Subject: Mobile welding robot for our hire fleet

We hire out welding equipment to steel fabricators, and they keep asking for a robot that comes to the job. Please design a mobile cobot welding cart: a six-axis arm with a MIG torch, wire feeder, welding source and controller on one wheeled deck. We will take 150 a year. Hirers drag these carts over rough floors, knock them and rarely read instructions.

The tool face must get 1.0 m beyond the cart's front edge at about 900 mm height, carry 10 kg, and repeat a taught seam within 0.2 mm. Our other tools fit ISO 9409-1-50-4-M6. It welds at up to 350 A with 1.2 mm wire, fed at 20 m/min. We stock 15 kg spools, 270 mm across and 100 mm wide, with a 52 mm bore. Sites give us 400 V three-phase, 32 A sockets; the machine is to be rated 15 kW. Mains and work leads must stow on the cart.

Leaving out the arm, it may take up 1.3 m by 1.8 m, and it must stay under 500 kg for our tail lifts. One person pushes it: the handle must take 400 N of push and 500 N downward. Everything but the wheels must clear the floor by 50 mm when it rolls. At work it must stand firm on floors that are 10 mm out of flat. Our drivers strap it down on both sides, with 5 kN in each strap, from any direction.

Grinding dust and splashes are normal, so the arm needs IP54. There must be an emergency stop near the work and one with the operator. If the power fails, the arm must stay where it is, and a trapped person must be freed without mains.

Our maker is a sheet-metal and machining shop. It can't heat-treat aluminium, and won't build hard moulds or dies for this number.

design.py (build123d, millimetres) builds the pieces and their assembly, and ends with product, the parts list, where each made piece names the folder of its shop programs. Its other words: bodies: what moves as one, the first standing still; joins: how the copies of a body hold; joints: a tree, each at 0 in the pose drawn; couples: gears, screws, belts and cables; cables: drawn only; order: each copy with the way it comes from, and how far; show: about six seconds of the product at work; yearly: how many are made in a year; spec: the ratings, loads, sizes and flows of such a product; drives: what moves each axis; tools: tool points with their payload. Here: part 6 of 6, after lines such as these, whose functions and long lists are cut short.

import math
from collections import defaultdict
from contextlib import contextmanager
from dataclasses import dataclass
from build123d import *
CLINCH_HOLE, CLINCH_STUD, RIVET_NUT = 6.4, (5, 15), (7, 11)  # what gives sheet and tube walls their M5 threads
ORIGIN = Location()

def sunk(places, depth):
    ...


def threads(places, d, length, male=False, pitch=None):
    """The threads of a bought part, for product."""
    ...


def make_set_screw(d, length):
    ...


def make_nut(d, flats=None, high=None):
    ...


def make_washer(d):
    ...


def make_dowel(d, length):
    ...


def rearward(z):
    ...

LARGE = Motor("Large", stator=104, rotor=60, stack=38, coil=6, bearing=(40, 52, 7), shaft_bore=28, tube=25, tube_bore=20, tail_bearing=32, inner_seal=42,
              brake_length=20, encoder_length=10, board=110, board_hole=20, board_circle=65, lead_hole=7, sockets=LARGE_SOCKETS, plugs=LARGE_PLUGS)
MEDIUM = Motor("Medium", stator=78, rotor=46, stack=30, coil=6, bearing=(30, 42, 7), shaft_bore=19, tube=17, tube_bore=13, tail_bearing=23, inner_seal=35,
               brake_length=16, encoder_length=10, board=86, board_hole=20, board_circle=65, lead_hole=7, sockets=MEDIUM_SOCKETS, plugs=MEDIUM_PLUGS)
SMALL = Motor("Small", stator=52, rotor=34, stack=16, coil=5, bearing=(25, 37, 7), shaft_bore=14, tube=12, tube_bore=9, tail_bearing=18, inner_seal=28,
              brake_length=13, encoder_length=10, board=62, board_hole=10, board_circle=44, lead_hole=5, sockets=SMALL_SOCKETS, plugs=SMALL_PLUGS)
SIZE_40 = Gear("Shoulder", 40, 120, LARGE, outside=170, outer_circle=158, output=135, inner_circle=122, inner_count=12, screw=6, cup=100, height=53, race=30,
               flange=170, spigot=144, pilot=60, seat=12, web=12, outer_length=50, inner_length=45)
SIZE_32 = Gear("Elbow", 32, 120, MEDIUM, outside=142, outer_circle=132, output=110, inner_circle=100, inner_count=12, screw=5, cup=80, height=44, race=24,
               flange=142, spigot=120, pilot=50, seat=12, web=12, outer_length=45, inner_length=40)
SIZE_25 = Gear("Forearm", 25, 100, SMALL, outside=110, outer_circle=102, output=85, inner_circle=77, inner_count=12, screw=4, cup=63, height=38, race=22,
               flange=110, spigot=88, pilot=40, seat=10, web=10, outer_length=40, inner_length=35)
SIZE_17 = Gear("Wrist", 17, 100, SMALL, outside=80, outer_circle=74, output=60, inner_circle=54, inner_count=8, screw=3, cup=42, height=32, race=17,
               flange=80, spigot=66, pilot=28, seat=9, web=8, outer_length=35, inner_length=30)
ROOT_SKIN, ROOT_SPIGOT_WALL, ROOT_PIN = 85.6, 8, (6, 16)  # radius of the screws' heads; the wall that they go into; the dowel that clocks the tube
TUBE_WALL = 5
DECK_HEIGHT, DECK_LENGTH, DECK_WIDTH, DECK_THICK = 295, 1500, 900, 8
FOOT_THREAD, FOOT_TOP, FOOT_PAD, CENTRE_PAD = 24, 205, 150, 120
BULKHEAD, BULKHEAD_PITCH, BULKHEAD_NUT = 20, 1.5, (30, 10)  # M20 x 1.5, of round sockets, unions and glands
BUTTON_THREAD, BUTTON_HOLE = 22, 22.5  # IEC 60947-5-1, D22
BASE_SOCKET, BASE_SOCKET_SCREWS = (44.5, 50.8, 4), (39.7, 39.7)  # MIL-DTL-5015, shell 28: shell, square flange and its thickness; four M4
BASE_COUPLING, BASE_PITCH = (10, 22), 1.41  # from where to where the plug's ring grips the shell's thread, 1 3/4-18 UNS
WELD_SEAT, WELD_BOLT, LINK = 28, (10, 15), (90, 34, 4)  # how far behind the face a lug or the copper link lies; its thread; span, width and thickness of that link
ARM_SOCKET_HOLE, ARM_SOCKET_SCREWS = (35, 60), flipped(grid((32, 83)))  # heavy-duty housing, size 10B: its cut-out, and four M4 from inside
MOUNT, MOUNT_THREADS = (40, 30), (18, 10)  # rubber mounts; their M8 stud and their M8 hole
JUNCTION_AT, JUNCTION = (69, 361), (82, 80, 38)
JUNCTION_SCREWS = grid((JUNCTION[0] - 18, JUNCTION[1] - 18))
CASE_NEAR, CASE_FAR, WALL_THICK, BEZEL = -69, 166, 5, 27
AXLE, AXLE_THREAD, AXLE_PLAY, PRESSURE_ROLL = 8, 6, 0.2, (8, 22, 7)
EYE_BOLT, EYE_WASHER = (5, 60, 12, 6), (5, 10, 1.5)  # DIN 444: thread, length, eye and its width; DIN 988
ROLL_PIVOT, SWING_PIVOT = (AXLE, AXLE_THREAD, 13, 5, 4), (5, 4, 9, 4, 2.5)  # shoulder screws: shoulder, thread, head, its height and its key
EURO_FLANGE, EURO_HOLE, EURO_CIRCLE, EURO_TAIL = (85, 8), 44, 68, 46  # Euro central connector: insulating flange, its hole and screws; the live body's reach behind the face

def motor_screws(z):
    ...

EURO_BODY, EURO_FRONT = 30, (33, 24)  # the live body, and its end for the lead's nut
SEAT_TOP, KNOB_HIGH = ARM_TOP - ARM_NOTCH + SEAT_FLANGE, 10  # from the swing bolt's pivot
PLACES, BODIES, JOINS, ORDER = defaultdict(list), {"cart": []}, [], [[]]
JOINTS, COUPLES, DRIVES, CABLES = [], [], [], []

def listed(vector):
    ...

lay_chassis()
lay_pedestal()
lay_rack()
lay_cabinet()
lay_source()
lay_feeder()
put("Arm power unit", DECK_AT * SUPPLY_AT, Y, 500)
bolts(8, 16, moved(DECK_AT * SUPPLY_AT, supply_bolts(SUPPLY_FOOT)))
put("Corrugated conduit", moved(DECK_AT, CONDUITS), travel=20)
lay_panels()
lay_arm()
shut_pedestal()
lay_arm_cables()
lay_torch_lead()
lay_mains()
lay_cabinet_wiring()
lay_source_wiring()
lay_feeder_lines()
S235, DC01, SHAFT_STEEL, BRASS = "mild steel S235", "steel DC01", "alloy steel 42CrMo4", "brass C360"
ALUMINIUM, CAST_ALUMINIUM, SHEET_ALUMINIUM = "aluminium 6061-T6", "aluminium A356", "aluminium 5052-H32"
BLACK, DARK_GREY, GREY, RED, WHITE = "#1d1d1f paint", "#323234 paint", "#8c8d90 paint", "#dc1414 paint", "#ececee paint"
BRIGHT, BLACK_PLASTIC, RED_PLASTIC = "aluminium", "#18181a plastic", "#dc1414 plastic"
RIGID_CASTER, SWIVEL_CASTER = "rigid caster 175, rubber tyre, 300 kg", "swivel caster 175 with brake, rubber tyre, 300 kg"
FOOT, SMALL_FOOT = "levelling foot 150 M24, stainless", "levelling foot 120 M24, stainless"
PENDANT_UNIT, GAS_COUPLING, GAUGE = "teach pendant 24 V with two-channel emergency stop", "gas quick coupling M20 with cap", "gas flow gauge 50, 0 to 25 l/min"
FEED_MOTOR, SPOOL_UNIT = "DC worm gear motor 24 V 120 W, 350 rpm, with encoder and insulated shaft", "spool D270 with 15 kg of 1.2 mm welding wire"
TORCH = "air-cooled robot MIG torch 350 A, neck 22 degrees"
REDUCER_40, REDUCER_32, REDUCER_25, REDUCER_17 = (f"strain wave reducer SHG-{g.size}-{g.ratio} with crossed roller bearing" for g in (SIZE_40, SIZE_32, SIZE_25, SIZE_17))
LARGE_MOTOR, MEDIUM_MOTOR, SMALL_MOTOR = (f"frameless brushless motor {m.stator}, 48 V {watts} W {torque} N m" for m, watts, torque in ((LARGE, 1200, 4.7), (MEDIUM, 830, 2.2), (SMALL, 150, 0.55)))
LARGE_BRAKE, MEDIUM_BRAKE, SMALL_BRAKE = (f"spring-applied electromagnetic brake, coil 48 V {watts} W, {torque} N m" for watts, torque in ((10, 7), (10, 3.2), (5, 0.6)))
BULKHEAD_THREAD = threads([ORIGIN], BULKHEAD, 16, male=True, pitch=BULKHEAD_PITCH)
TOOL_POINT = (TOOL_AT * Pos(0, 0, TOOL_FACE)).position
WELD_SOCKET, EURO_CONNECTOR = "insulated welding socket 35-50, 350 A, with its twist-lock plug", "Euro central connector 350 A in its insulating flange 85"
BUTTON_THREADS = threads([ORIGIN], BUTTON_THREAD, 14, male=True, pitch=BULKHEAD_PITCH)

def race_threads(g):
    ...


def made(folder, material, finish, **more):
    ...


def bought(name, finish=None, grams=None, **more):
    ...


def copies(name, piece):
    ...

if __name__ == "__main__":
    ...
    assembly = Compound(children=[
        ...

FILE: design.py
        *copies("Dowel 6x16", make_dowel(*ROOT_PIN)),  # Dowel 6x16
        *copies("Dowel 8x20", make_dowel(8, 20)),  # Dowel 8x20
        *copies("Nut M12", make_nut(12)),  # Nut M12
        *copies("Nut M16", make_nut(16)),  # Nut M16
        *copies("Nut M24", make_nut(24)),  # Nut M24
        *copies("Set screw M4x6", make_set_screw(4, 6)),  # Set screw M4x6
        *copies("Washer M8", make_washer(8)),  # Washer M8
        *copies("Washer M12", make_washer(12)),  # Washer M12
        *copies("Washer M24", make_washer(24)),  # Washer M24
    ])

product = {
    "name": "Mobile cobot welding cart",
    "yearly": 150,
    "pieces": {
        "Deck": made("deck", S235, BLACK),
        "Deck rail": made("deck_rail", S235, BLACK),
        "Rail cap": made("rail_cap", S235, BLACK),
        "Cross member": made("cross_member", S235, BLACK),
        "Front rim": made("front_rim", S235, BLACK),
        "Rear rim": made("rear_rim", S235, BLACK),
        "Foot bracket": made("foot_bracket", S235, BLACK),
        "Centre bracket": made("centre_bracket", S235, BLACK),
        "Lashing lug": made("lashing_lug", S235, BLACK),
        "Caster pad": made("caster_pad", S235, BLACK),
        "Belly tray": made("belly_tray", DC01, BLACK),
        "Belly hatch": made("belly_hatch", DC01, DARK_GREY),
        "Edge guard": bought("self-gripping edge clip for 2 mm sheet, cut to length", BLACK_PLASTIC, 45, material="PVC"),
        "Wear strip": made("wear_strip", SHEET_ALUMINIUM, BRIGHT),
        "Rail plug": bought("ribbed tube plug 100 x 60", BLACK_PLASTIC, 30, material="LDPE"),
        "Rigid fork": bought(RIGID_CASTER, "#2a2a2c paint", 1400),
        "Rigid wheel": bought(RIGID_CASTER, "#1c1c1c plastic", 1900),
        "Swivel plate": bought(SWIVEL_CASTER, "zinc steel", 1000),
        "Swivel fork": bought(SWIVEL_CASTER, "#1c1c1e paint", 900),
        "Brake pedal": bought(SWIVEL_CASTER, "chrome", 300),
        "Pedal tread": bought(SWIVEL_CASTER, BLACK_PLASTIC, 15),
        "Swivel wheel": bought(SWIVEL_CASTER, "#1c1c1c plastic", 1900),
        "Levelling foot": bought(FOOT, "stainless steel", 2000, threads=threads([Pos(0, 0, FOOT_TOP)], FOOT_THREAD, FOOT_TOP - 54, male=True)),
        "Levelling foot rubber": bought(FOOT, "black rubber", 90),
        "Centre foot": bought(SMALL_FOOT, "stainless steel", 1500, threads=threads([Pos(0, 0, FOOT_TOP)], FOOT_THREAD, FOOT_TOP - 54, male=True)),
        "Centre foot rubber": bought(SMALL_FOOT, "black rubber", 60),
        "Pedestal foot": made("pedestal_foot", S235, BLACK),
        "Pedestal shell": made("pedestal_shell", S235, BLACK),
        "Pedestal far shell": made("pedestal_far_shell", S235, BLACK),
        "Pedestal hatch": made("pedestal_hatch", DC01, BLACK),
        "Pedestal stop button": bought("emergency stop button 22 mm, latching, two normally closed contacts 24 V", "red plastic", 45, threads=BUTTON_THREADS),
        "Brake release button": bought("hold-to-run push button 22 mm, two contacts 24 V", "blue plastic", 30, threads=BUTTON_THREADS),
        "Button ring": bought("fixing ring M22 x 1.5", BLACK_PLASTIC, 3, threads=threads([rearward(0)], BUTTON_THREAD, 6, pitch=BULKHEAD_PITCH)),
        "Pedestal cap": made("pedestal_cap", S235, BLACK),
        "Arm plate": made("arm_plate", ALUMINIUM, BRIGHT),
        "Main post": made("main_post", S235, BLACK),
        "Front post": made("front_post", S235, BLACK),
        "Rear post": made("rear_post", S235, BLACK),
        "End rail": made("end_rail", S235, BLACK),
        "Far rail": made("far_rail", S235, BLACK),
        "Rear rail": made("rear_rail", S235, BLACK),
        "Front rail": made("front_rail", S235, BLACK),
        "Cross rail": made("cross_rail", S235, BLACK),
        "Kick rail": made("kick_rail", S235, BLACK),
        "Bearer leg": made("bearer_leg", S235, BLACK),
        "Handle upright": made("handle_upright", S235, BLACK),
        "Pendant post": made("pendant_post", S235, BLACK),
        "Handle post": made("handle_post", S235, BLACK),
        "Upright foot": made("upright_foot", S235, BLACK),
        "Handle brace": made("handle_brace", S235, BLACK),
        "Handle tube": made("handle_tube", S235, BLACK),
        "Rack foot": made("rack_foot", S235, BLACK),
        "Shelf": made("shelf", S235, BLACK),
        "Shelf gusset": made("shelf_gusset", S235, BLACK),
        "Lead hook": made("lead_hook", S235, BLACK),
        "Pendant cradle": made("pendant_cradle", DC01, BLACK),
        "Handle cap": bought("domed tube plug 50", "black rubber", 20, material="rubber EPDM"),
        "Earth stud": bought("earth weld stud M5, copper-plated, with toothed lock washer, ring lug and nut", "copper", 6, material=S235),
        "Flange diamond pin": bought("diamond locating dowel pin 6 m6 x 12, hardened", "steel", 3),
        "Upright plug": bought("ribbed tube plug 100 x 80", BLACK_PLASTIC, 35, material="LDPE"),
        "Main post plug": bought("ribbed tube plug 70 x 50", BLACK_PLASTIC, 14, material="LDPE"),
        "Front post plug": bought("ribbed tube plug 60 x 30", BLACK_PLASTIC, 7, material="LDPE"),
        "Post plug": bought("ribbed tube plug 60 x 40", BLACK_PLASTIC, 8, material="LDPE"),
        "Guard panel": made("guard_panel", DC01, RED),
        "Rear panel": made("rear_panel", DC01, BLACK),
        "Mains box": made("mains_box", DC01, BLACK),
        "Mains box near end": made("mains_box_near_end", DC01, BLACK),
        "Mains box far end": made("mains_box_far_end", DC01, BLACK),
        "Mains box cheek": made("mains_box_cheek", DC01, RED),
        "Grey cover": made("grey_cover", DC01, GREY),
        "Red cover": made("red_cover", DC01, RED),
        "Fuse block": bought("fuse block 2 x 3-pole 400 V, finger-safe, with fuses 10 x 38 gG 32 A and 10 A", "light grey plastic", 330),
        "Main switch": bought("rotary main switch 3-pole 400 V 40 A", "#3a1416 plastic", 160),
        "Corrugated conduit": bought("corrugated conduit 36 with strain-relief gland M20", BLACK_PLASTIC, 110, material="PA6", threads=threads([ORIGIN], BULKHEAD, DECK_THICK, male=True, pitch=BULKHEAD_PITCH)),
        "Mains plug": bought("mains plug IEC 60309, 400 V 32 A", "red plastic", 260),
        "Work clamp": bought("welding return clamp 400 A", "zinc steel", 380),
        "Teach pendant": bought(PENDANT_UNIT, "#242426 plastic", 1100),
        "Pendant screen": bought(PENDANT_UNIT, "#4a1418 plastic", 40),
        "Emergency stop button": bought(PENDANT_UNIT, "red plastic", 30),
        "Arm power unit": bought("arm power unit 400 V to 48 V DC 2 kW, 60 A peak, with fuses and leads in glands", BLACK, 9000),
        "Cabinet floor": made("cabinet_floor", DC01, BLACK),
        "Cabinet front": made("cabinet_front", DC01, BLACK),
        "Cabinet back": made("cabinet_back", DC01, BLACK),
        "Cabinet lid": made("cabinet_lid", DC01, BLACK),
        "Cabinet grip": made("cabinet_grip", S235, BLACK),
        "Cabinet mounting side": made("cabinet_mounting_side", DC01, BLACK),
        "Cabinet socket side": made("cabinet_socket_side", DC01, BLACK),
        "Filter hood": made("filter_hood", DC01, BLACK),
        "Hood end": made("hood_end", DC01, BLACK),
        "Grille frame": made("grille_frame", DC01, BLACK),
        "Port cover": made("port_cover", DC01, DARK_GREY),
        "Filter mat": bought("filter mat G3, cut to size", "black foam", 140, material="foam"),
        "Junction box": bought("die-cast junction box 82 x 80", BLACK, 220, threads=threads(sunk(JUNCTION_SCREWS, -JUNCTION[2]), 5, 12)),
        "Junction lid": made("junction_lid", DC01, DARK_GREY),
        "Rubber mount": bought("rubber mount 40 x 30, stud M8 x 18 and thread M8", "black rubber", 85, threads=threads([Pos(0, 0, MOUNT[1] + MOUNT_THREADS[0])], 8, MOUNT_THREADS[0], male=True) + threads([rearward(0)], 8, MOUNT_THREADS[1])),
        "Cabinet fan": bought("fan 120 mm 24 V 6 W with mounting flange", BLACK_PLASTIC, 320),
        "Panel socket": bought("keyed panel socket M20 with its plug", "#303032 plastic", 70, threads=BULKHEAD_THREAD),
        "Mains socket": bought("keyed panel socket M20, 3 poles and earth, 400 V 32 A, with its plug", "#303032 plastic", 90, threads=BULKHEAD_THREAD),
        "Welding socket": bought(WELD_SOCKET, "brass", 90, threads=threads([Pos(0, 0, -8)], BULKHEAD, WELD_SEAT - 8, male=True, pitch=BULKHEAD_PITCH) + threads([rearward(-WELD_SEAT)], *WELD_BOLT)),
        "Welding socket shell": bought(WELD_SOCKET, "#303032 plastic", 70),
        "Welding socket collar": bought("insulating rear shell for a welding socket 35-50", "#303032 plastic", 12, material="PA6-GF30"),
        "Welding lug": bought("angled crimp lug 70 mm2 for M10", "copper", 45, material="copper"),
        "Cable gland 14": bought("strain-relief cable gland M20 x 1.5, long thread, for cable 10 to 14", BLACK_PLASTIC, 12, material="PA6", threads=BULKHEAD_THREAD),
        "Cable gland 8": bought("strain-relief cable gland M20 x 1.5, long thread, for cable 6 to 12", BLACK_PLASTIC, 12, material="PA6", threads=BULKHEAD_THREAD),
        "Gas union": bought("gas bulkhead union M20 with hose tails", "brass", 110, threads=BULKHEAD_THREAD),
        "Service socket": bought("service socket M20 with hood", BLACK_PLASTIC, 90, threads=BULKHEAD_THREAD),
        "Arm socket": bought("heavy-duty keyed connector, size 10B, 48 V 70 A and bus, with hood", BLACK, 320, threads=threads(ARM_SOCKET_SCREWS, 4, 12)),
        "Base socket": bought("keyed circular receptacle MIL-DTL-5015, shell 28, 48 V 70 A and bus, square flange", BLACK, 100,
                              threads=threads([Pos(0, 0, BASE_COUPLING[1])], BASE_SOCKET[0], BASE_COUPLING[1] - BASE_COUPLING[0], male=True, pitch=BASE_PITCH)),
        "Base plug": bought("keyed circular plug MIL-DTL-5015, shell 28, 48 V 70 A and bus, with cable clamp", BLACK, 140,
                            threads=threads([rearward(BASE_COUPLING[0])], BASE_SOCKET[0], BASE_COUPLING[1] - BASE_COUPLING[0], pitch=BASE_PITCH)),
        "Gas inlet": bought(GAS_COUPLING, "chrome", 130, threads=BULKHEAD_THREAD),
        "Gas inlet cap": bought(GAS_COUPLING, "#d8b020 plastic", 8),
        "Robot controller": bought("robot controller 24 V 60 W with two-channel safeguard input, fieldbus master and welder link", "aluminium", 2600),
        "Safety relay": bought("two-channel safety relay 24 V with manual reset, instant and delayed contacts", "yellow plastic", 350),
        "Contactor": bought("twin safety contactor 48 V DC 63 A, coil 24 V", "grey plastic", 800),
        "Logic supply": bought("power supply 400 V to 24 V DC 240 W with fuses", "aluminium", 1000),
        "Router": bought("fieldbus router 24 V 6 W", "dark grey plastic", 250),
        "Brake chopper": bought("brake chopper 48 V with its resistor, 100 W lasting, and thermal cut-out", "aluminium", 650),
        "Feeder fuse": bought("fuse holder 48 V with fuse 10 x 38 gG 10 A", "light grey plastic", 60),
        "Buffer supply": bought("DC buffer supply with battery and protection, 24 V 5 A and switched 48 V 3 A out", "grey plastic", 1300),
        "Source cover": made("source_cover", DC01, BLACK),
        "Source front": made("source_front", DC01, BLACK),
        "Grille end": made("grille_end", DC01, BLACK),
        "Source back": made("source_back", DC01, BLACK),
        "Source tray": made("source_tray", DC01, BLACK),
        "Source baffle": made("source_baffle", DC01, BLACK),
        "Source fan": bought("fan 180 mm 24 V 30 W on its foot", BLACK_PLASTIC, 900),
        "Inverter": bought("IGBT welding inverter 400 V 15 kVA with input rectifier, current and voltage control, heat sink and thermal cut-out", "aluminium", 7000),
        "Transformer": bought("ferrite welding transformer 350 A", "copper", 8000),
        "Output rectifier": bought("output rectifier 350 A on its heat sink", "aluminium", 3000),
        "Choke": bought("output choke 350 A", "copper", 4500),
        "Source contactor": bought("twin safety contactor 3-pole 400 V 32 A, coil 24 V", "grey plastic", 750),
        "Current sensor": bought("Hall current sensor 500 A, 15 V, on its bracket", "blue plastic", 140),
        "Grille thumb screw": bought("knurled thumb screw M5x8", "chrome", 12, threads=threads([ORIGIN], 5, 8, male=True)),
        "Feeder stand": made("feeder_stand", S235, BLACK),
        "Feeder wall": made("feeder_wall", S235, RED),
        "Feeder back": made("feeder_back", DC01, RED),
        "Feeder hood": made("feeder_hood", DC01, RED),
        "Feeder bezel": made("feeder_bezel", DC01, RED),
        "Bezel knob": bought("knurled knob screw M5x8", RED_PLASTIC, 5, threads=threads([ORIGIN], 5, 8, male=True)),
        "Feeder cover": made("feeder_cover", DC01, RED),
        "Dial panel": made("dial_panel", DC01, BLACK),
        "Feeder window": made("feeder_window", "acrylic", "clear"),
        "Feeder pillar": made("feeder_pillar", ALUMINIUM, BRIGHT),
        "Gas gauge": bought(GAUGE, "chrome", 110, threads=BULKHEAD_THREAD),
        "Gas gauge dial": bought(GAUGE, "white plastic", 5),
        "Torch socket": bought(EURO_CONNECTOR, "brass", 300, threads=threads([Pos(0, 0, -WELD_SEAT)], BULKHEAD, EURO_TAIL - WELD_SEAT, male=True, pitch=BULKHEAD_PITCH)
                               + threads([Pos(0, 0, EURO_FRONT[1])], EURO_FRONT[0], EURO_FRONT[1] - EURO_FLANGE[1], male=True, pitch=2)),
        "Torch socket flange": bought(EURO_CONNECTOR, BLACK_PLASTIC, 65, material="PA6-GF30"),
        "Torch plug": bought("Euro central plug 350 A with hand nut and bend guard", BLACK_PLASTIC, 130, threads=threads([rearward(EURO_FLANGE[1] + 1)], EURO_FRONT[0], EURO_FRONT[1] - EURO_FLANGE[1] - 1, pitch=2)),
        "Welding link": made("welding_link", "copper", "copper"),
        "Feeder board": bought("potted feed motor controller 48 V in, 24 V 10 A out, with fuses", "dark green plastic", 180),
        "Gas valve": bought("solenoid gas valve 24 V 6 W", "brass", 200),
        "Feed motor": bought(FEED_MOTOR, "#202022 paint", 2300, threads=threads(motor_screws(-WALL_THICK), 5, 12)),
        "Feed motor shaft": bought(FEED_MOTOR, "steel", 40),
        "Drive block": made("drive_block", ALUMINIUM, "#1a1a1c paint"),
        "Block insulator": made("block_insulator", "acetal (POM)", BLACK_PLASTIC),
        "Insulating bush": bought("insulating shoulder bush M5, glass-epoxy", "brown plastic", 1, material="FR4"),
        "Gear fence": made("gear_fence", "PA12", BLACK_PLASTIC),
        "Gear pane": made("gear_pane", "acrylic", "clear"),
        "Feed pinion": made("feed_pinion", SHAFT_STEEL, "steel"),
        "Feed roll": made("feed_roll", SHAFT_STEEL, "steel"),
        "Roll bush": bought("wrapped plain bush 8 x 10 x 10", "bronze", 2.4),
        "Roll axle": bought("shoulder screw ISO 7379 8 x 25", "blackened steel", 17, threads=threads([ORIGIN], AXLE_THREAD, 11, male=True)),
        "Arm pivot": bought("shoulder screw ISO 7379 8 x 12", "blackened steel", 12, threads=threads([ORIGIN], AXLE_THREAD, 11, male=True)),
        "Arm pivot washer": bought("shim washer DIN 988 8 x 14 x 1.2", "zinc steel", 1),
        "Pressure arm": made("pressure_arm", ALUMINIUM, "#b01818 paint"),
        "Roll spacer": made("roll_spacer", BRASS, "brass"),
        "Pressure roll inner ring": bought("BEARING 608"),
        "Pressure roll outer ring": bought("BEARING 608"),
        "Middle guide": made("middle_guide", BRASS, "brass"),
        "Inlet guide": made("inlet_guide", BRASS, "brass"),
        "Outlet guide": made("outlet_guide", BRASS, "brass"),
        "Guide tube": made("guide_tube", "stainless steel 304", "stainless steel"),
        "Pressure spring": made("pressure_spring", "spring steel", "zinc steel"),
        "Drag spring": made("drag_spring", "spring steel", "zinc steel"),
        "Swing bolt": bought("eye bolt DIN 444 M5 x 60", "zinc steel", 12, threads=threads([Pos(0, 0, EYE_BOLT[1])], EYE_BOLT[0], 16, male=True)),
        "Swing bolt washer": bought("shim washer DIN 988 5 x 10 x 1.5", "zinc steel", 0.7),
        "Swing bolt pivot": bought("shoulder screw 5 x 8 with M4 thread", "blackened steel", 4, threads=threads([ORIGIN], SWING_PIVOT[1], 8, male=True)),
        "Spring seat": made("spring_seat", BRASS, "brass"),
        "Pressure knob": bought("knurled knob 20 with M5 through thread", "red plastic", 5, threads=threads([rearward(0)], EYE_BOLT[0], KNOB_HIGH)),
        "Spool spindle": made("spool_spindle", "free-cutting steel 11SMnPb30", "zinc steel"),
        "Spool hub": made("spool_hub", "acetal (POM)", BLACK_PLASTIC),
        "Drag washer": bought("friction washer 20 x 50 x 2", "brown plastic", 6),
        "Thrust washer": bought("thrust washer 20 x 32 x 2", "bronze", 8),
        "Spring washer": bought("large washer 13 x 32 x 2.5", "zinc steel", 13),
        "Wire spool": bought(SPOOL_UNIT, BLACK_PLASTIC, 700),
        "Wire coil": bought(SPOOL_UNIT, "copper", 15000),
        "Spool keeper": made("spool_keeper", DC01, BLACK),
        "Spool cover": made("spool_cover", "ABS", RED_PLASTIC),
        "Cover skirt": made("cover_skirt", "ABS", RED_PLASTIC),
        "Cover peg": bought("insulating pillar 8 x 50 with M5 stud", BLACK_PLASTIC, 4, material="PA6", threads=threads([ORIGIN], 5, WALL_THICK, male=True)),
        "Spool drive pin": bought("grooved pin ISO 8740 10 x 25", "steel", 15),
        "Star knob": bought("star knob 60 with M12 thread", BLACK_PLASTIC, 55, threads=threads([rearward(0)], 12, 19)),
        "Base": made("base", ALUMINIUM, WHITE),
        "Shoulder": made("shoulder", CAST_ALUMINIUM, WHITE),
        "Arm root": made("arm_root", CAST_ALUMINIUM, WHITE),
        "Elbow": made("elbow", CAST_ALUMINIUM, WHITE),
        "Forearm root": made("forearm_root", CAST_ALUMINIUM, WHITE),
        "Wrist shell": made("wrist_shell", CAST_ALUMINIUM, WHITE),
        "Wrist housing": made("wrist_housing", CAST_ALUMINIUM, BLACK),
        "Upper arm tube": made("upper_arm_tube", CAST_ALUMINIUM, WHITE),
        "Forearm tube": made("forearm_tube", CAST_ALUMINIUM, WHITE),
        "Root cap": made("root_cap", "PA12", WHITE),
        "Elbow cap": made("elbow_cap", "PA12", WHITE),
        "Forearm cap": made("forearm_cap", "PA12", WHITE),
        "Blue ring": made("blue_ring", ALUMINIUM, "#1446a0 paint"),
        "Cover band": made("cover_band", "stainless steel 304", "stainless steel", flexible=True),
        "Forearm hub": made("forearm_hub", ALUMINIUM, BRIGHT),
        "Wrist hub": made("wrist_hub", ALUMINIUM, BRIGHT),
        "Tool flange": made("tool_flange", ALUMINIUM, "chrome"),
        "Torch adapter": made("torch_adapter", ALUMINIUM, "chrome"),
        "Torch spacer": made("torch_spacer", ALUMINIUM, "#1a1a1c paint"),
        "Torch clamp": made("torch_clamp", ALUMINIUM, "chrome"),
        "Torch stay": made("torch_stay", "PA12", BLACK_PLASTIC),
        "Torch body": bought(TORCH, BLACK_PLASTIC, 900),
        "Torch neck": bought(TORCH, "chrome", 260),
        "Gas nozzle": bought(TORCH, "copper", 220),
        "Gas diffuser": bought(TORCH, "brass", 90),
        "Contact tip": bought(TORCH, "copper", 18),
        "Cable holder": bought("swivelling conduit holder 29 with M5 stud", BLACK_PLASTIC, 45, threads=threads([ORIGIN], 5, TUBE_WALL, male=True)),
        "Size 40 flexspline": bought(REDUCER_40, "steel", 330),
        "Size 40 output bearing outer ring": bought(REDUCER_40, "steel", 1900),
        "Size 40 output bearing inner ring": bought(REDUCER_40, "steel", 1400, threads=race_threads(SIZE_40)),
        "Size 40 circular spline": bought(REDUCER_40, "blackened steel", 800),
        "Size 32 flexspline": bought(REDUCER_32, "steel", 190),
        "Size 32 output bearing outer ring": bought(REDUCER_32, "steel", 1100),
        "Size 32 output bearing inner ring": bought(REDUCER_32, "steel", 800, threads=race_threads(SIZE_32)),
        "Size 32 circular spline": bought(REDUCER_32, "blackened steel", 500),
        "Size 25 flexspline": bought(REDUCER_25, "steel", 100),
        "Size 25 output bearing outer ring": bought(REDUCER_25, "steel", 540),
        "Size 25 output bearing inner ring": bought(REDUCER_25, "steel", 380, threads=race_threads(SIZE_25)),
        "Size 25 circular spline": bought(REDUCER_25, "blackened steel", 210),
        "Size 17 flexspline": bought(REDUCER_17, "steel", 40),
        "Size 17 output bearing outer ring": bought(REDUCER_17, "steel", 220),
        "Size 17 output bearing inner ring": bought(REDUCER_17, "steel", 160, threads=race_threads(SIZE_17)),
        "Size 17 circular spline": bought(REDUCER_17, "blackened steel", 90),
        "Shoulder wave generator": bought(REDUCER_40, "steel", 650),
        "Shoulder motor housing": made("shoulder_motor_housing", ALUMINIUM, BRIGHT),
        "Shoulder output flange": made("shoulder_output_flange", "aluminium 7075-T6", BRIGHT),
        "Shoulder output tube": made("shoulder_output_tube", SHAFT_STEEL, "steel"),
        "Shoulder harness liner": bought("nylon sleeve 20 x 0.5, cut to length", "white plastic", material="PA6"),
        "Shoulder joint seal": bought("rotary lip seal NBR 170 x 176 x 4.5", "black rubber", 8, material="rubber NBR"),
        "Elbow wave generator": bought(REDUCER_32, "steel", 380),
        "Elbow motor housing": made("elbow_motor_housing", ALUMINIUM, BRIGHT),
        "Elbow output flange": made("elbow_output_flange", "aluminium 7075-T6", BRIGHT),
        "Elbow output tube": made("elbow_output_tube", SHAFT_STEEL, "steel"),
        "Elbow harness liner": bought("nylon sleeve 13 x 0.5, cut to length", "white plastic", material="PA6"),
        "Elbow joint seal": bought("rotary lip seal NBR 142 x 148 x 4.5", "black rubber", 7, material="rubber NBR"),
        "Forearm wave generator": bought(REDUCER_25, "steel", 190),
        "Forearm motor housing": made("forearm_motor_housing", ALUMINIUM, BRIGHT),
        "Forearm output flange": made("forearm_output_flange", "aluminium 7075-T6", BRIGHT),
        "Forearm output tube": made("forearm_output_tube", SHAFT_STEEL, "steel"),
        "Forearm harness liner": bought("nylon sleeve 9 x 0.5, cut to length", "white plastic", material="PA6"),
        "Forearm joint seal": bought("rotary lip seal NBR 110 x 116 x 4.5", "black rubber", 5, material="rubber NBR"),
        "Wrist wave generator": bought(REDUCER_17, "steel", 60),
        "Wrist motor housing": made("wrist_motor_housing", ALUMINIUM, BRIGHT),
        "Wrist output flange": made("wrist_output_flange", "aluminium 7075-T6", BRIGHT),
        "Wrist output tube": made("wrist_output_tube", SHAFT_STEEL, "steel"),
        "Wrist harness liner": bought("nylon sleeve 9 x 0.5, cut to length", "white plastic", material="PA6"),
        "Wrist joint seal": bought("rotary lip seal NBR 80 x 86 x 4.5", "black rubber", 4, material="rubber NBR"),
        "Large rotor shaft": made("large_rotor_shaft", SHAFT_STEEL, "steel"),
        "Large rear flange": made("large_rear_flange", ALUMINIUM, BRIGHT),
        "Large heat bridge": made("large_heat_bridge", ALUMINIUM, BRIGHT),
        "Large gap pad": bought("thermal gap pad 3.5 mm, 3 W/mK, insulating, self-adhesive, cut for the large board", "grey rubber", 16, material="silicone"),
        "Large stator": bought(LARGE_MOTOR, "copper", 1350),
        "Large rotor": bought(LARGE_MOTOR, "nickel", 390),
        "Large bearing inner ring": bought("ball bearing 6808-2RS 40 x 52 x 7", "steel", 13),
        "Large bearing outer ring": bought("ball bearing 6808-2RS 40 x 52 x 7", "steel", 20),
        "Large brake": bought(LARGE_BRAKE, "blackened steel", 640, threads=threads(LARGE.board_screws(LARGE.z_encoder), 3, 8)),
        "Large brake disc": bought(LARGE_BRAKE, "steel", 48),
        "Large motor encoder ring": bought("magnetic code ring 48 for the motor encoder", "dark grey plastic", 10),
        "Large output encoder ring": bought("magnetic code ring 48 for the output encoder", "dark grey plastic", 14),
        "Large encoder head": bought("dual absolute encoder head 48, 20 bit, multi-turn on the motor without battery, 3.3 V", BLACK_PLASTIC, 35),

        "Large tail bearing inner ring": bought("ball bearing 6705-2RS 25 x 32 x 4", "steel", 3),
        "Large tail bearing outer ring": bought("ball bearing 6705-2RS 25 x 32 x 4", "steel", 4),
        "Large shaft seal": bought("shaft seal NBR 40 x 52 x 5", "black rubber", 4, material="rubber NBR"),
        "Large inner seal": bought("shaft seal NBR 25 x 42 x 7", "black rubber", 9, material="rubber NBR"),
        "Large wave washer": bought("bearing preload wave washer 52, free height 1.5", "steel", 1, material="spring steel"),
        "Medium rotor shaft": made("medium_rotor_shaft", SHAFT_STEEL, "steel"),
        "Medium rear flange": made("medium_rear_flange", ALUMINIUM, BRIGHT),
        "Medium heat bridge": made("medium_heat_bridge", ALUMINIUM, BRIGHT),
        "Medium gap pad": bought("thermal gap pad 3.5 mm, 3 W/mK, insulating, self-adhesive, cut for the medium board", "grey rubber", 4, material="silicone"),
        "Medium stator": bought(MEDIUM_MOTOR, "copper", 620),
        "Medium rotor": bought(MEDIUM_MOTOR, "nickel", 195),
        "Medium bearing inner ring": bought("ball bearing 6806-2RS 30 x 42 x 7", "steel", 10),
        "Medium bearing outer ring": bought("ball bearing 6806-2RS 30 x 42 x 7", "steel", 15),
        "Medium brake": bought(MEDIUM_BRAKE, "blackened steel", 345, threads=threads(MEDIUM.board_screws(MEDIUM.z_encoder), 3, 8)),
        "Medium brake disc": bought(MEDIUM_BRAKE, "steel", 45),
        "Medium motor encoder ring": bought("magnetic code ring 38 for the motor encoder", "dark grey plastic", 10),
        "Medium output encoder ring": bought("magnetic code ring 38 for the output encoder", "dark grey plastic", 14),
        "Medium encoder head": bought("dual absolute encoder head 38, 20 bit, multi-turn on the motor without battery, 3.3 V", BLACK_PLASTIC, 25),
        "Medium tail bearing inner ring": bought("ball bearing 6703-2RS 17 x 23 x 4", "steel", 2),
        "Medium tail bearing outer ring": bought("ball bearing 6703-2RS 17 x 23 x 4", "steel", 2),
        "Medium shaft seal": bought("shaft seal NBR 30 x 42 x 5", "black rubber", 4, material="rubber NBR"),
        "Medium inner seal": bought("shaft seal NBR 17 x 35 x 7", "black rubber", 7, material="rubber NBR"),
        "Medium wave washer": bought("bearing preload wave washer 42, free height 1.5", "steel", 1, material="spring steel"),
        "Small rotor shaft": made("small_rotor_shaft", SHAFT_STEEL, "steel"),
        "Small rear flange": made("small_rear_flange", ALUMINIUM, BRIGHT),
        "Small stator": bought(SMALL_MOTOR, "copper", 150),
        "Small rotor": bought(SMALL_MOTOR, "nickel", 45),
        "Small bearing inner ring": bought("BEARING 6805"),
        "Small bearing outer ring": bought("BEARING 6805"),
        "Small brake": bought(SMALL_BRAKE, "blackened steel", 120, threads=threads(SMALL.board_screws(SMALL.z_encoder), 3, 8)),
        "Small brake disc": bought(SMALL_BRAKE, "steel", 24),
        "Small motor encoder ring": bought("magnetic code ring 33 for the motor encoder", "dark grey plastic", 10),
        "Small output encoder ring": bought("magnetic code ring 33 for the output encoder", "dark grey plastic", 14),
        "Small encoder head": bought("dual absolute encoder head 33, 20 bit, multi-turn on the motor without battery, 3.3 V", BLACK_PLASTIC, 20),
        "Small tail bearing inner ring": bought("ball bearing 6701-2RS 12 x 18 x 4", "steel", 1),
        "Small tail bearing outer ring": bought("ball bearing 6701-2RS 12 x 18 x 4", "steel", 2),
        "Small shaft seal": bought("shaft seal NBR 25 x 37 x 5", "black rubber", 4, material="rubber NBR"),
        "Small inner seal": bought("shaft seal NBR 12 x 28 x 7", "black rubber", 5, material="rubber NBR"),
        "Small wave washer": bought("bearing preload wave washer 37, free height 1.5", "steel", 1, material="spring steel"),
        "Large drive board": made("large_drive_board", "FR4", "green plastic"),
        "Medium drive board": made("medium_drive_board", "FR4", "green plastic"),
        "Small drive board": made("small_drive_board", "FR4", "green plastic"),
        "Large harness grip": bought("slit strain-relief bush 20 for cable 9.5", "black rubber", 2, material="rubber EPDM"),
        "Small harness grip": bought("slit strain-relief bush 10 for cable 5.5", "black rubber", 1, material="rubber EPDM"),
        "Power plug": bought("Mega-Fit 8-way keyed socket and plug, 23 A a pin, three pins a pole", BLACK_PLASTIC, 14),
        "Phase plug": bought("Mega-Fit 6-way keyed socket and plug, 23 A a pin, two pins a phase", BLACK_PLASTIC, 11),
        "Harness plug": bought("Micro-Fit 6-way keyed socket and plug, 8 A a pin, two pins a pole", BLACK_PLASTIC, 3),
        "Motor plug": bought("Micro-Fit 3-way keyed socket and plug, 8 A a pin", BLACK_PLASTIC, 2),
        "Brake plug": bought("JST GH 2-way keyed socket and plug", "white plastic", 1),
        "Encoder plug": bought("JST GH 6-way keyed socket and plug", "white plastic", 1),
        "Harness coupling": bought("Mega-Fit 8-way keyed in-line plug and receptacle, 23 A a pin, three pins a pole", BLACK_PLASTIC, 16),
        "O-ring 142x1.5": bought("ORING 142x1.5", "black rubber", material="rubber NBR"),
        "O-ring 118x1.5": bought("ORING 118x1.5", "black rubber", material="rubber NBR"),
        "O-ring 104x1.5": bought("ORING 104x1.5", "black rubber", material="rubber NBR"),
        "O-ring 84x1.5": bought("ORING 84x1.5", "black rubber", material="rubber NBR"),
        "O-ring 91x1": bought("ORING 91x1", "black rubber", material="rubber NBR"),
        "O-ring 67x1": bought("ORING 67x1", "black rubber", material="rubber NBR"),
        "O-ring 66x1": bought("ORING 66x1", "black rubber", material="rubber NBR"),
        "O-ring 46x1": bought("ORING 46x1", "black rubber", material="rubber NBR"),
        "O-ring 133x3": bought("ORING 133x3", "black rubber", material="rubber NBR"),
        "O-ring 111x3": bought("ORING 111x3", "black rubber", material="rubber NBR"),
        "O-ring 87x3": bought("ORING 87x3", "black rubber", material="rubber NBR"),
        "Deck grommet": bought("cable grommet 64 for 8 mm plate", "black rubber", 10, material="rubber EPDM"),
        "Inlet grommet": bought("cable grommet 22 for 2 mm sheet", "black rubber", 2, material="rubber EPDM"),
        "Clinch nut M5": bought("CLINCH M5", "zinc steel"),
        "Clinch stud M5x15": bought("STUD M5x15", "zinc steel"),
        "Rivet nut M5": bought("blind rivet nut M5, knurled, with reduced head", "zinc steel", 2, threads=threads([Pos(0, 0, -5)], 5, RIVET_NUT[1] - 5)),
        "Lock nut M5": bought("ISO7040 M5", "zinc steel"),
        "Lock nut M8": bought("ISO7040 M8", "zinc steel"),
        "Lock nut M12": bought("ISO7040 M12", "zinc steel"),
        "Bulkhead nut": bought("ISO4035 M20x1.5"),
        "Thin nut M12": bought("ISO4035 M12"),
        "Bolt M8x12": bought("ISO4017 M8x12", "zinc steel"),
        "Bolt M8x16": bought("ISO4017 M8x16", "zinc steel"),
        "Bolt M8x20": bought("ISO4017 M8x20", "zinc steel"),
        "Bolt M10x16": bought("ISO4017 M10x16", "zinc steel"),
        "Bolt M12x20": bought("ISO4017 M12x20", "zinc steel"),
        "Bolt M12x45": bought("ISO4017 M12x45", "zinc steel"),
        "Button screw M3x6": bought("ISO7380 M3x6", "zinc steel"),
        "Button screw M4x12": bought("ISO7380 M4x12", "zinc steel"),
        "Button screw M5x8": bought("ISO7380 M5x8", "zinc steel"),
        "Button screw M5x10": bought("ISO7380 M5x10", "zinc steel"),
        "Button screw M5x12": bought("ISO7380 M5x12", "zinc steel"),
        "Button screw M5x16": bought("ISO7380 M5x16", "zinc steel"),
        "Button screw M5x45": bought("ISO7380 M5x45", "zinc steel"),
        "Button screw M6x12": bought("ISO7380 M6x12", "zinc steel"),
        "Cap screw M3x10": bought("ISO4762 M3x10"),
        "Cap screw M3x12": bought("ISO4762 M3x12"),
        "Cap screw M3x16": bought("ISO4762 M3x16"),
        "Cap screw M3x30": bought("ISO4762 M3x30"),
        "Cap screw M3x35": bought("ISO4762 M3x35"),
        "Cap screw M4x10": bought("ISO4762 M4x10"),
        "Cap screw M4x16": bought("ISO4762 M4x16"),
        "Cap screw M4x35": bought("ISO4762 M4x35"),
        "Cap screw M4x40": bought("ISO4762 M4x40"),
        "Cap screw M5x25": bought("ISO4762 M5x25"),
        "Cap screw M5x40": bought("ISO4762 M5x40"),
        "Cap screw M5x45": bought("ISO4762 M5x45"),
        "Cap screw M6x20": bought("ISO4762 M6x20"),
        "Cap screw M6x25": bought("ISO4762 M6x25"),
        "Cap screw M6x45": bought("ISO4762 M6x45"),
        "Cap screw M6x50": bought("ISO4762 M6x50"),
        "Cap screw M10x12": bought("ISO4762 M10x12"),
        "Cap screw M10x25": bought("ISO4762 M10x25"),
        "Cap screw M12x30": bought("ISO4762 M12x30"),
        "Countersunk screw M4x10": bought("ISO10642 M4x10", "zinc steel"),
        "Countersunk screw M4x12": bought("ISO10642 M4x12", "zinc steel"),
        "Countersunk screw M5x16": bought("ISO10642 M5x16", "zinc steel"),
        "Countersunk screw M6x20": bought("ISO10642 M6x20", WHITE),
        "Diamond pin 3x16": bought("diamond locating dowel pin 3 m6 x 16, hardened", "steel", 0.6),
        "Diamond pin 4x20": bought("diamond locating dowel pin 4 m6 x 20, hardened", "steel", 1.5),
        "Diamond pin 5x20": bought("diamond locating dowel pin 5 m6 x 20, hardened", "steel", 2.3),
        "Diamond pin 6x20": bought("diamond locating dowel pin 6 m6 x 20, hardened", "steel", 3.3),
        "Dowel 5x16": bought("ISO2338 5x16"),
        "Dowel 6x16": bought("ISO2338 6x16"),
        "Dowel 8x20": bought("ISO2338 8x20"),
        "Nut M12": bought("ISO4032 M12", "zinc steel"),
        "Nut M16": bought("ISO4032 M16", "zinc steel"),
        "Nut M24": bought("ISO4032 M24", "zinc steel"),
        "Set screw M4x6": bought("ISO4026 M4x6"),
        "Washer M8": bought("ISO7089 M8", "zinc steel"),
        "Washer M12": bought("ISO7089 M12", "zinc steel"),
        "Washer M24": bought("ISO7089 M24", "zinc steel"),
    },
    "bodies": BODIES,
    # Every screw in the arm, the torch's mount and the wire drive goes in with medium thread lock, which joins has no word for
    "joins": JOINS,
    # The arm's ranges are its own. On the cart the controller's zones keep it off the deck, the feeder and the cabinet, and J2 stops short of its end
    "joints": JOINTS,
    "couples": COUPLES,
    "drives": DRIVES,
    "tools": [{"on": "Tool flange-1", "at": listed(TOOL_POINT), "payload_kg": 10}],
    # 400 V, 3 x 32 A: mains plug, main switch, fuses. Those of 32 A feed the source's contactor and inverter (22 A, 6 mm2); those of 10 A the arm power unit (4 A) and the logic supply (1 A), on 1.5 mm2.
    #   Each lead leaves the mains box through a gland of its own.
    #   Earth goes to a stud in the mains box, on to studs on the rack and the deck, from the deck to pedestal, feeder and power unit, and with each mains lead to a stud in the source and in the cabinet.
    #   Covers are bonded by their screws, on masked spots.
    # 48 V, 42 A (60 A peak): arm power unit, arm socket, twin contactor with the brake chopper behind it, base socket, then the harness from board to board, with the CAN pair beside it.
    #   Up to J3 each pole has three pins of 23 A and three cores of 2.5 mm2. J3's board feeds the wrist (10 A, 16 A peak) through a fuse of 15 A, on two pins of 8 A and two cores of 0.75 mm2 a pole.
    #   Each board drives its joint's motor (21 A, 40 A peak at J1 and J2, 17 A at J3, on two pins a phase; 4 A at J4 to J6; on short PTFE leads) and brake (48 V, 0.2 A), and feeds and reads both encoders (3.3 V).
    #   The motor's encoder counts turns without power, so every axis knows its place over more than 360 degrees. The controller takes each joint's torque from the two encoders and the current.
    #   J6's outgoing plug ends the bus with its resistor. Each harness goes through its joint with bare terminals, which are then clicked into their plug.
    # 48 V, 5 A: from behind the twin contactor through a fuse of 10 A to the feeder's controller, which drives the feed motor (24 V, 10 A peak) and the gas valve, and reads the motor's encoder.
    # 24 V, 10 A: logic supply, through the buffer, to the robot controller, router, cabinet fan, pendant, safety relay and both contactors' coils. The source's inverter feeds its own fan and its current sensor.
    # Emergency stop, category 1: the buttons on the pedestal and on the pendant lie in series in both channels of the safety relay. Its instant contacts take the mains off the inverter and
    #   tell the controller to stop the arm with its motors; 0.5 s later its delayed contacts open the twin contactor, and the brakes close on a standing arm.
    # Safeguard stop, category 2: the input goes to the controller, which puts out the arc, stops the arm with its motors and watches it stand. The 48 V, the boards and the bus stay on.
    # Brake release: while the button on the pedestal is held, the buffer's battery feeds 48 V, 3 A at most, to the arm's side of the open contactor, with or without mains. That runs the boards and the
    #   brakes, but lifts no link. The boards short their motors, so that a freed link sinks slowly, and open the one brake that is chosen on the pendant.
    # The cabinet's welder link ends in the source's control socket and the feeder's control cable in its feeder socket; inside, each goes on to the inverter.
    # Welding current, 350 A at 32 V: rectifier, current sensor, feeder's socket, copper link, torch socket, torch; back from the work clamp through the choke. Every socket sits in an insulating
    #   shell or flange, and no live part touches a case. The inverter reads that current, and the voltage between torch and work socket.
    # Shielding gas, 25 l/min at most: inlet, cabinet, feeder, valve, gauge, torch lead, diffuser, nozzle. Its hoses stand among the cables, so spec has no flows
    "cables": CABLES,
    "order": ORDER[0],
    "show": [{"move": {"J1 base": -25, "J2 shoulder": -20, "J3 elbow": 25, "J4 roll": 25, "J5 bend": 20, "J6 flange": -20}, "seconds": 1.5},
             {"move": {"J1 base": 30, "J2 shoulder": -25, "J3 elbow": 15, "J4 roll": -25, "J5 bend": 10, "J6 flange": 20, "wire feed": -1440, "spool": 125}, "seconds": 3, "steady": True},
             {"move": {"J1 base": 0, "J2 shoulder": 0, "J3 elbow": 0, "J4 roll": 0, "J5 bend": 0, "J6 flange": 0}, "seconds": 1.5}],
    "spec": {"grams": 380000, "volts": 400, "watts": 15000, "mates": [["Tool flange-1", "PCD 50"]],
             "loads": [{"on": "Handle tube-1", "newtons": 500, "way": [0, 0, -1]}, {"on": "Handle tube-1", "newtons": 400, "way": [-1, 0, 0]}]},
}
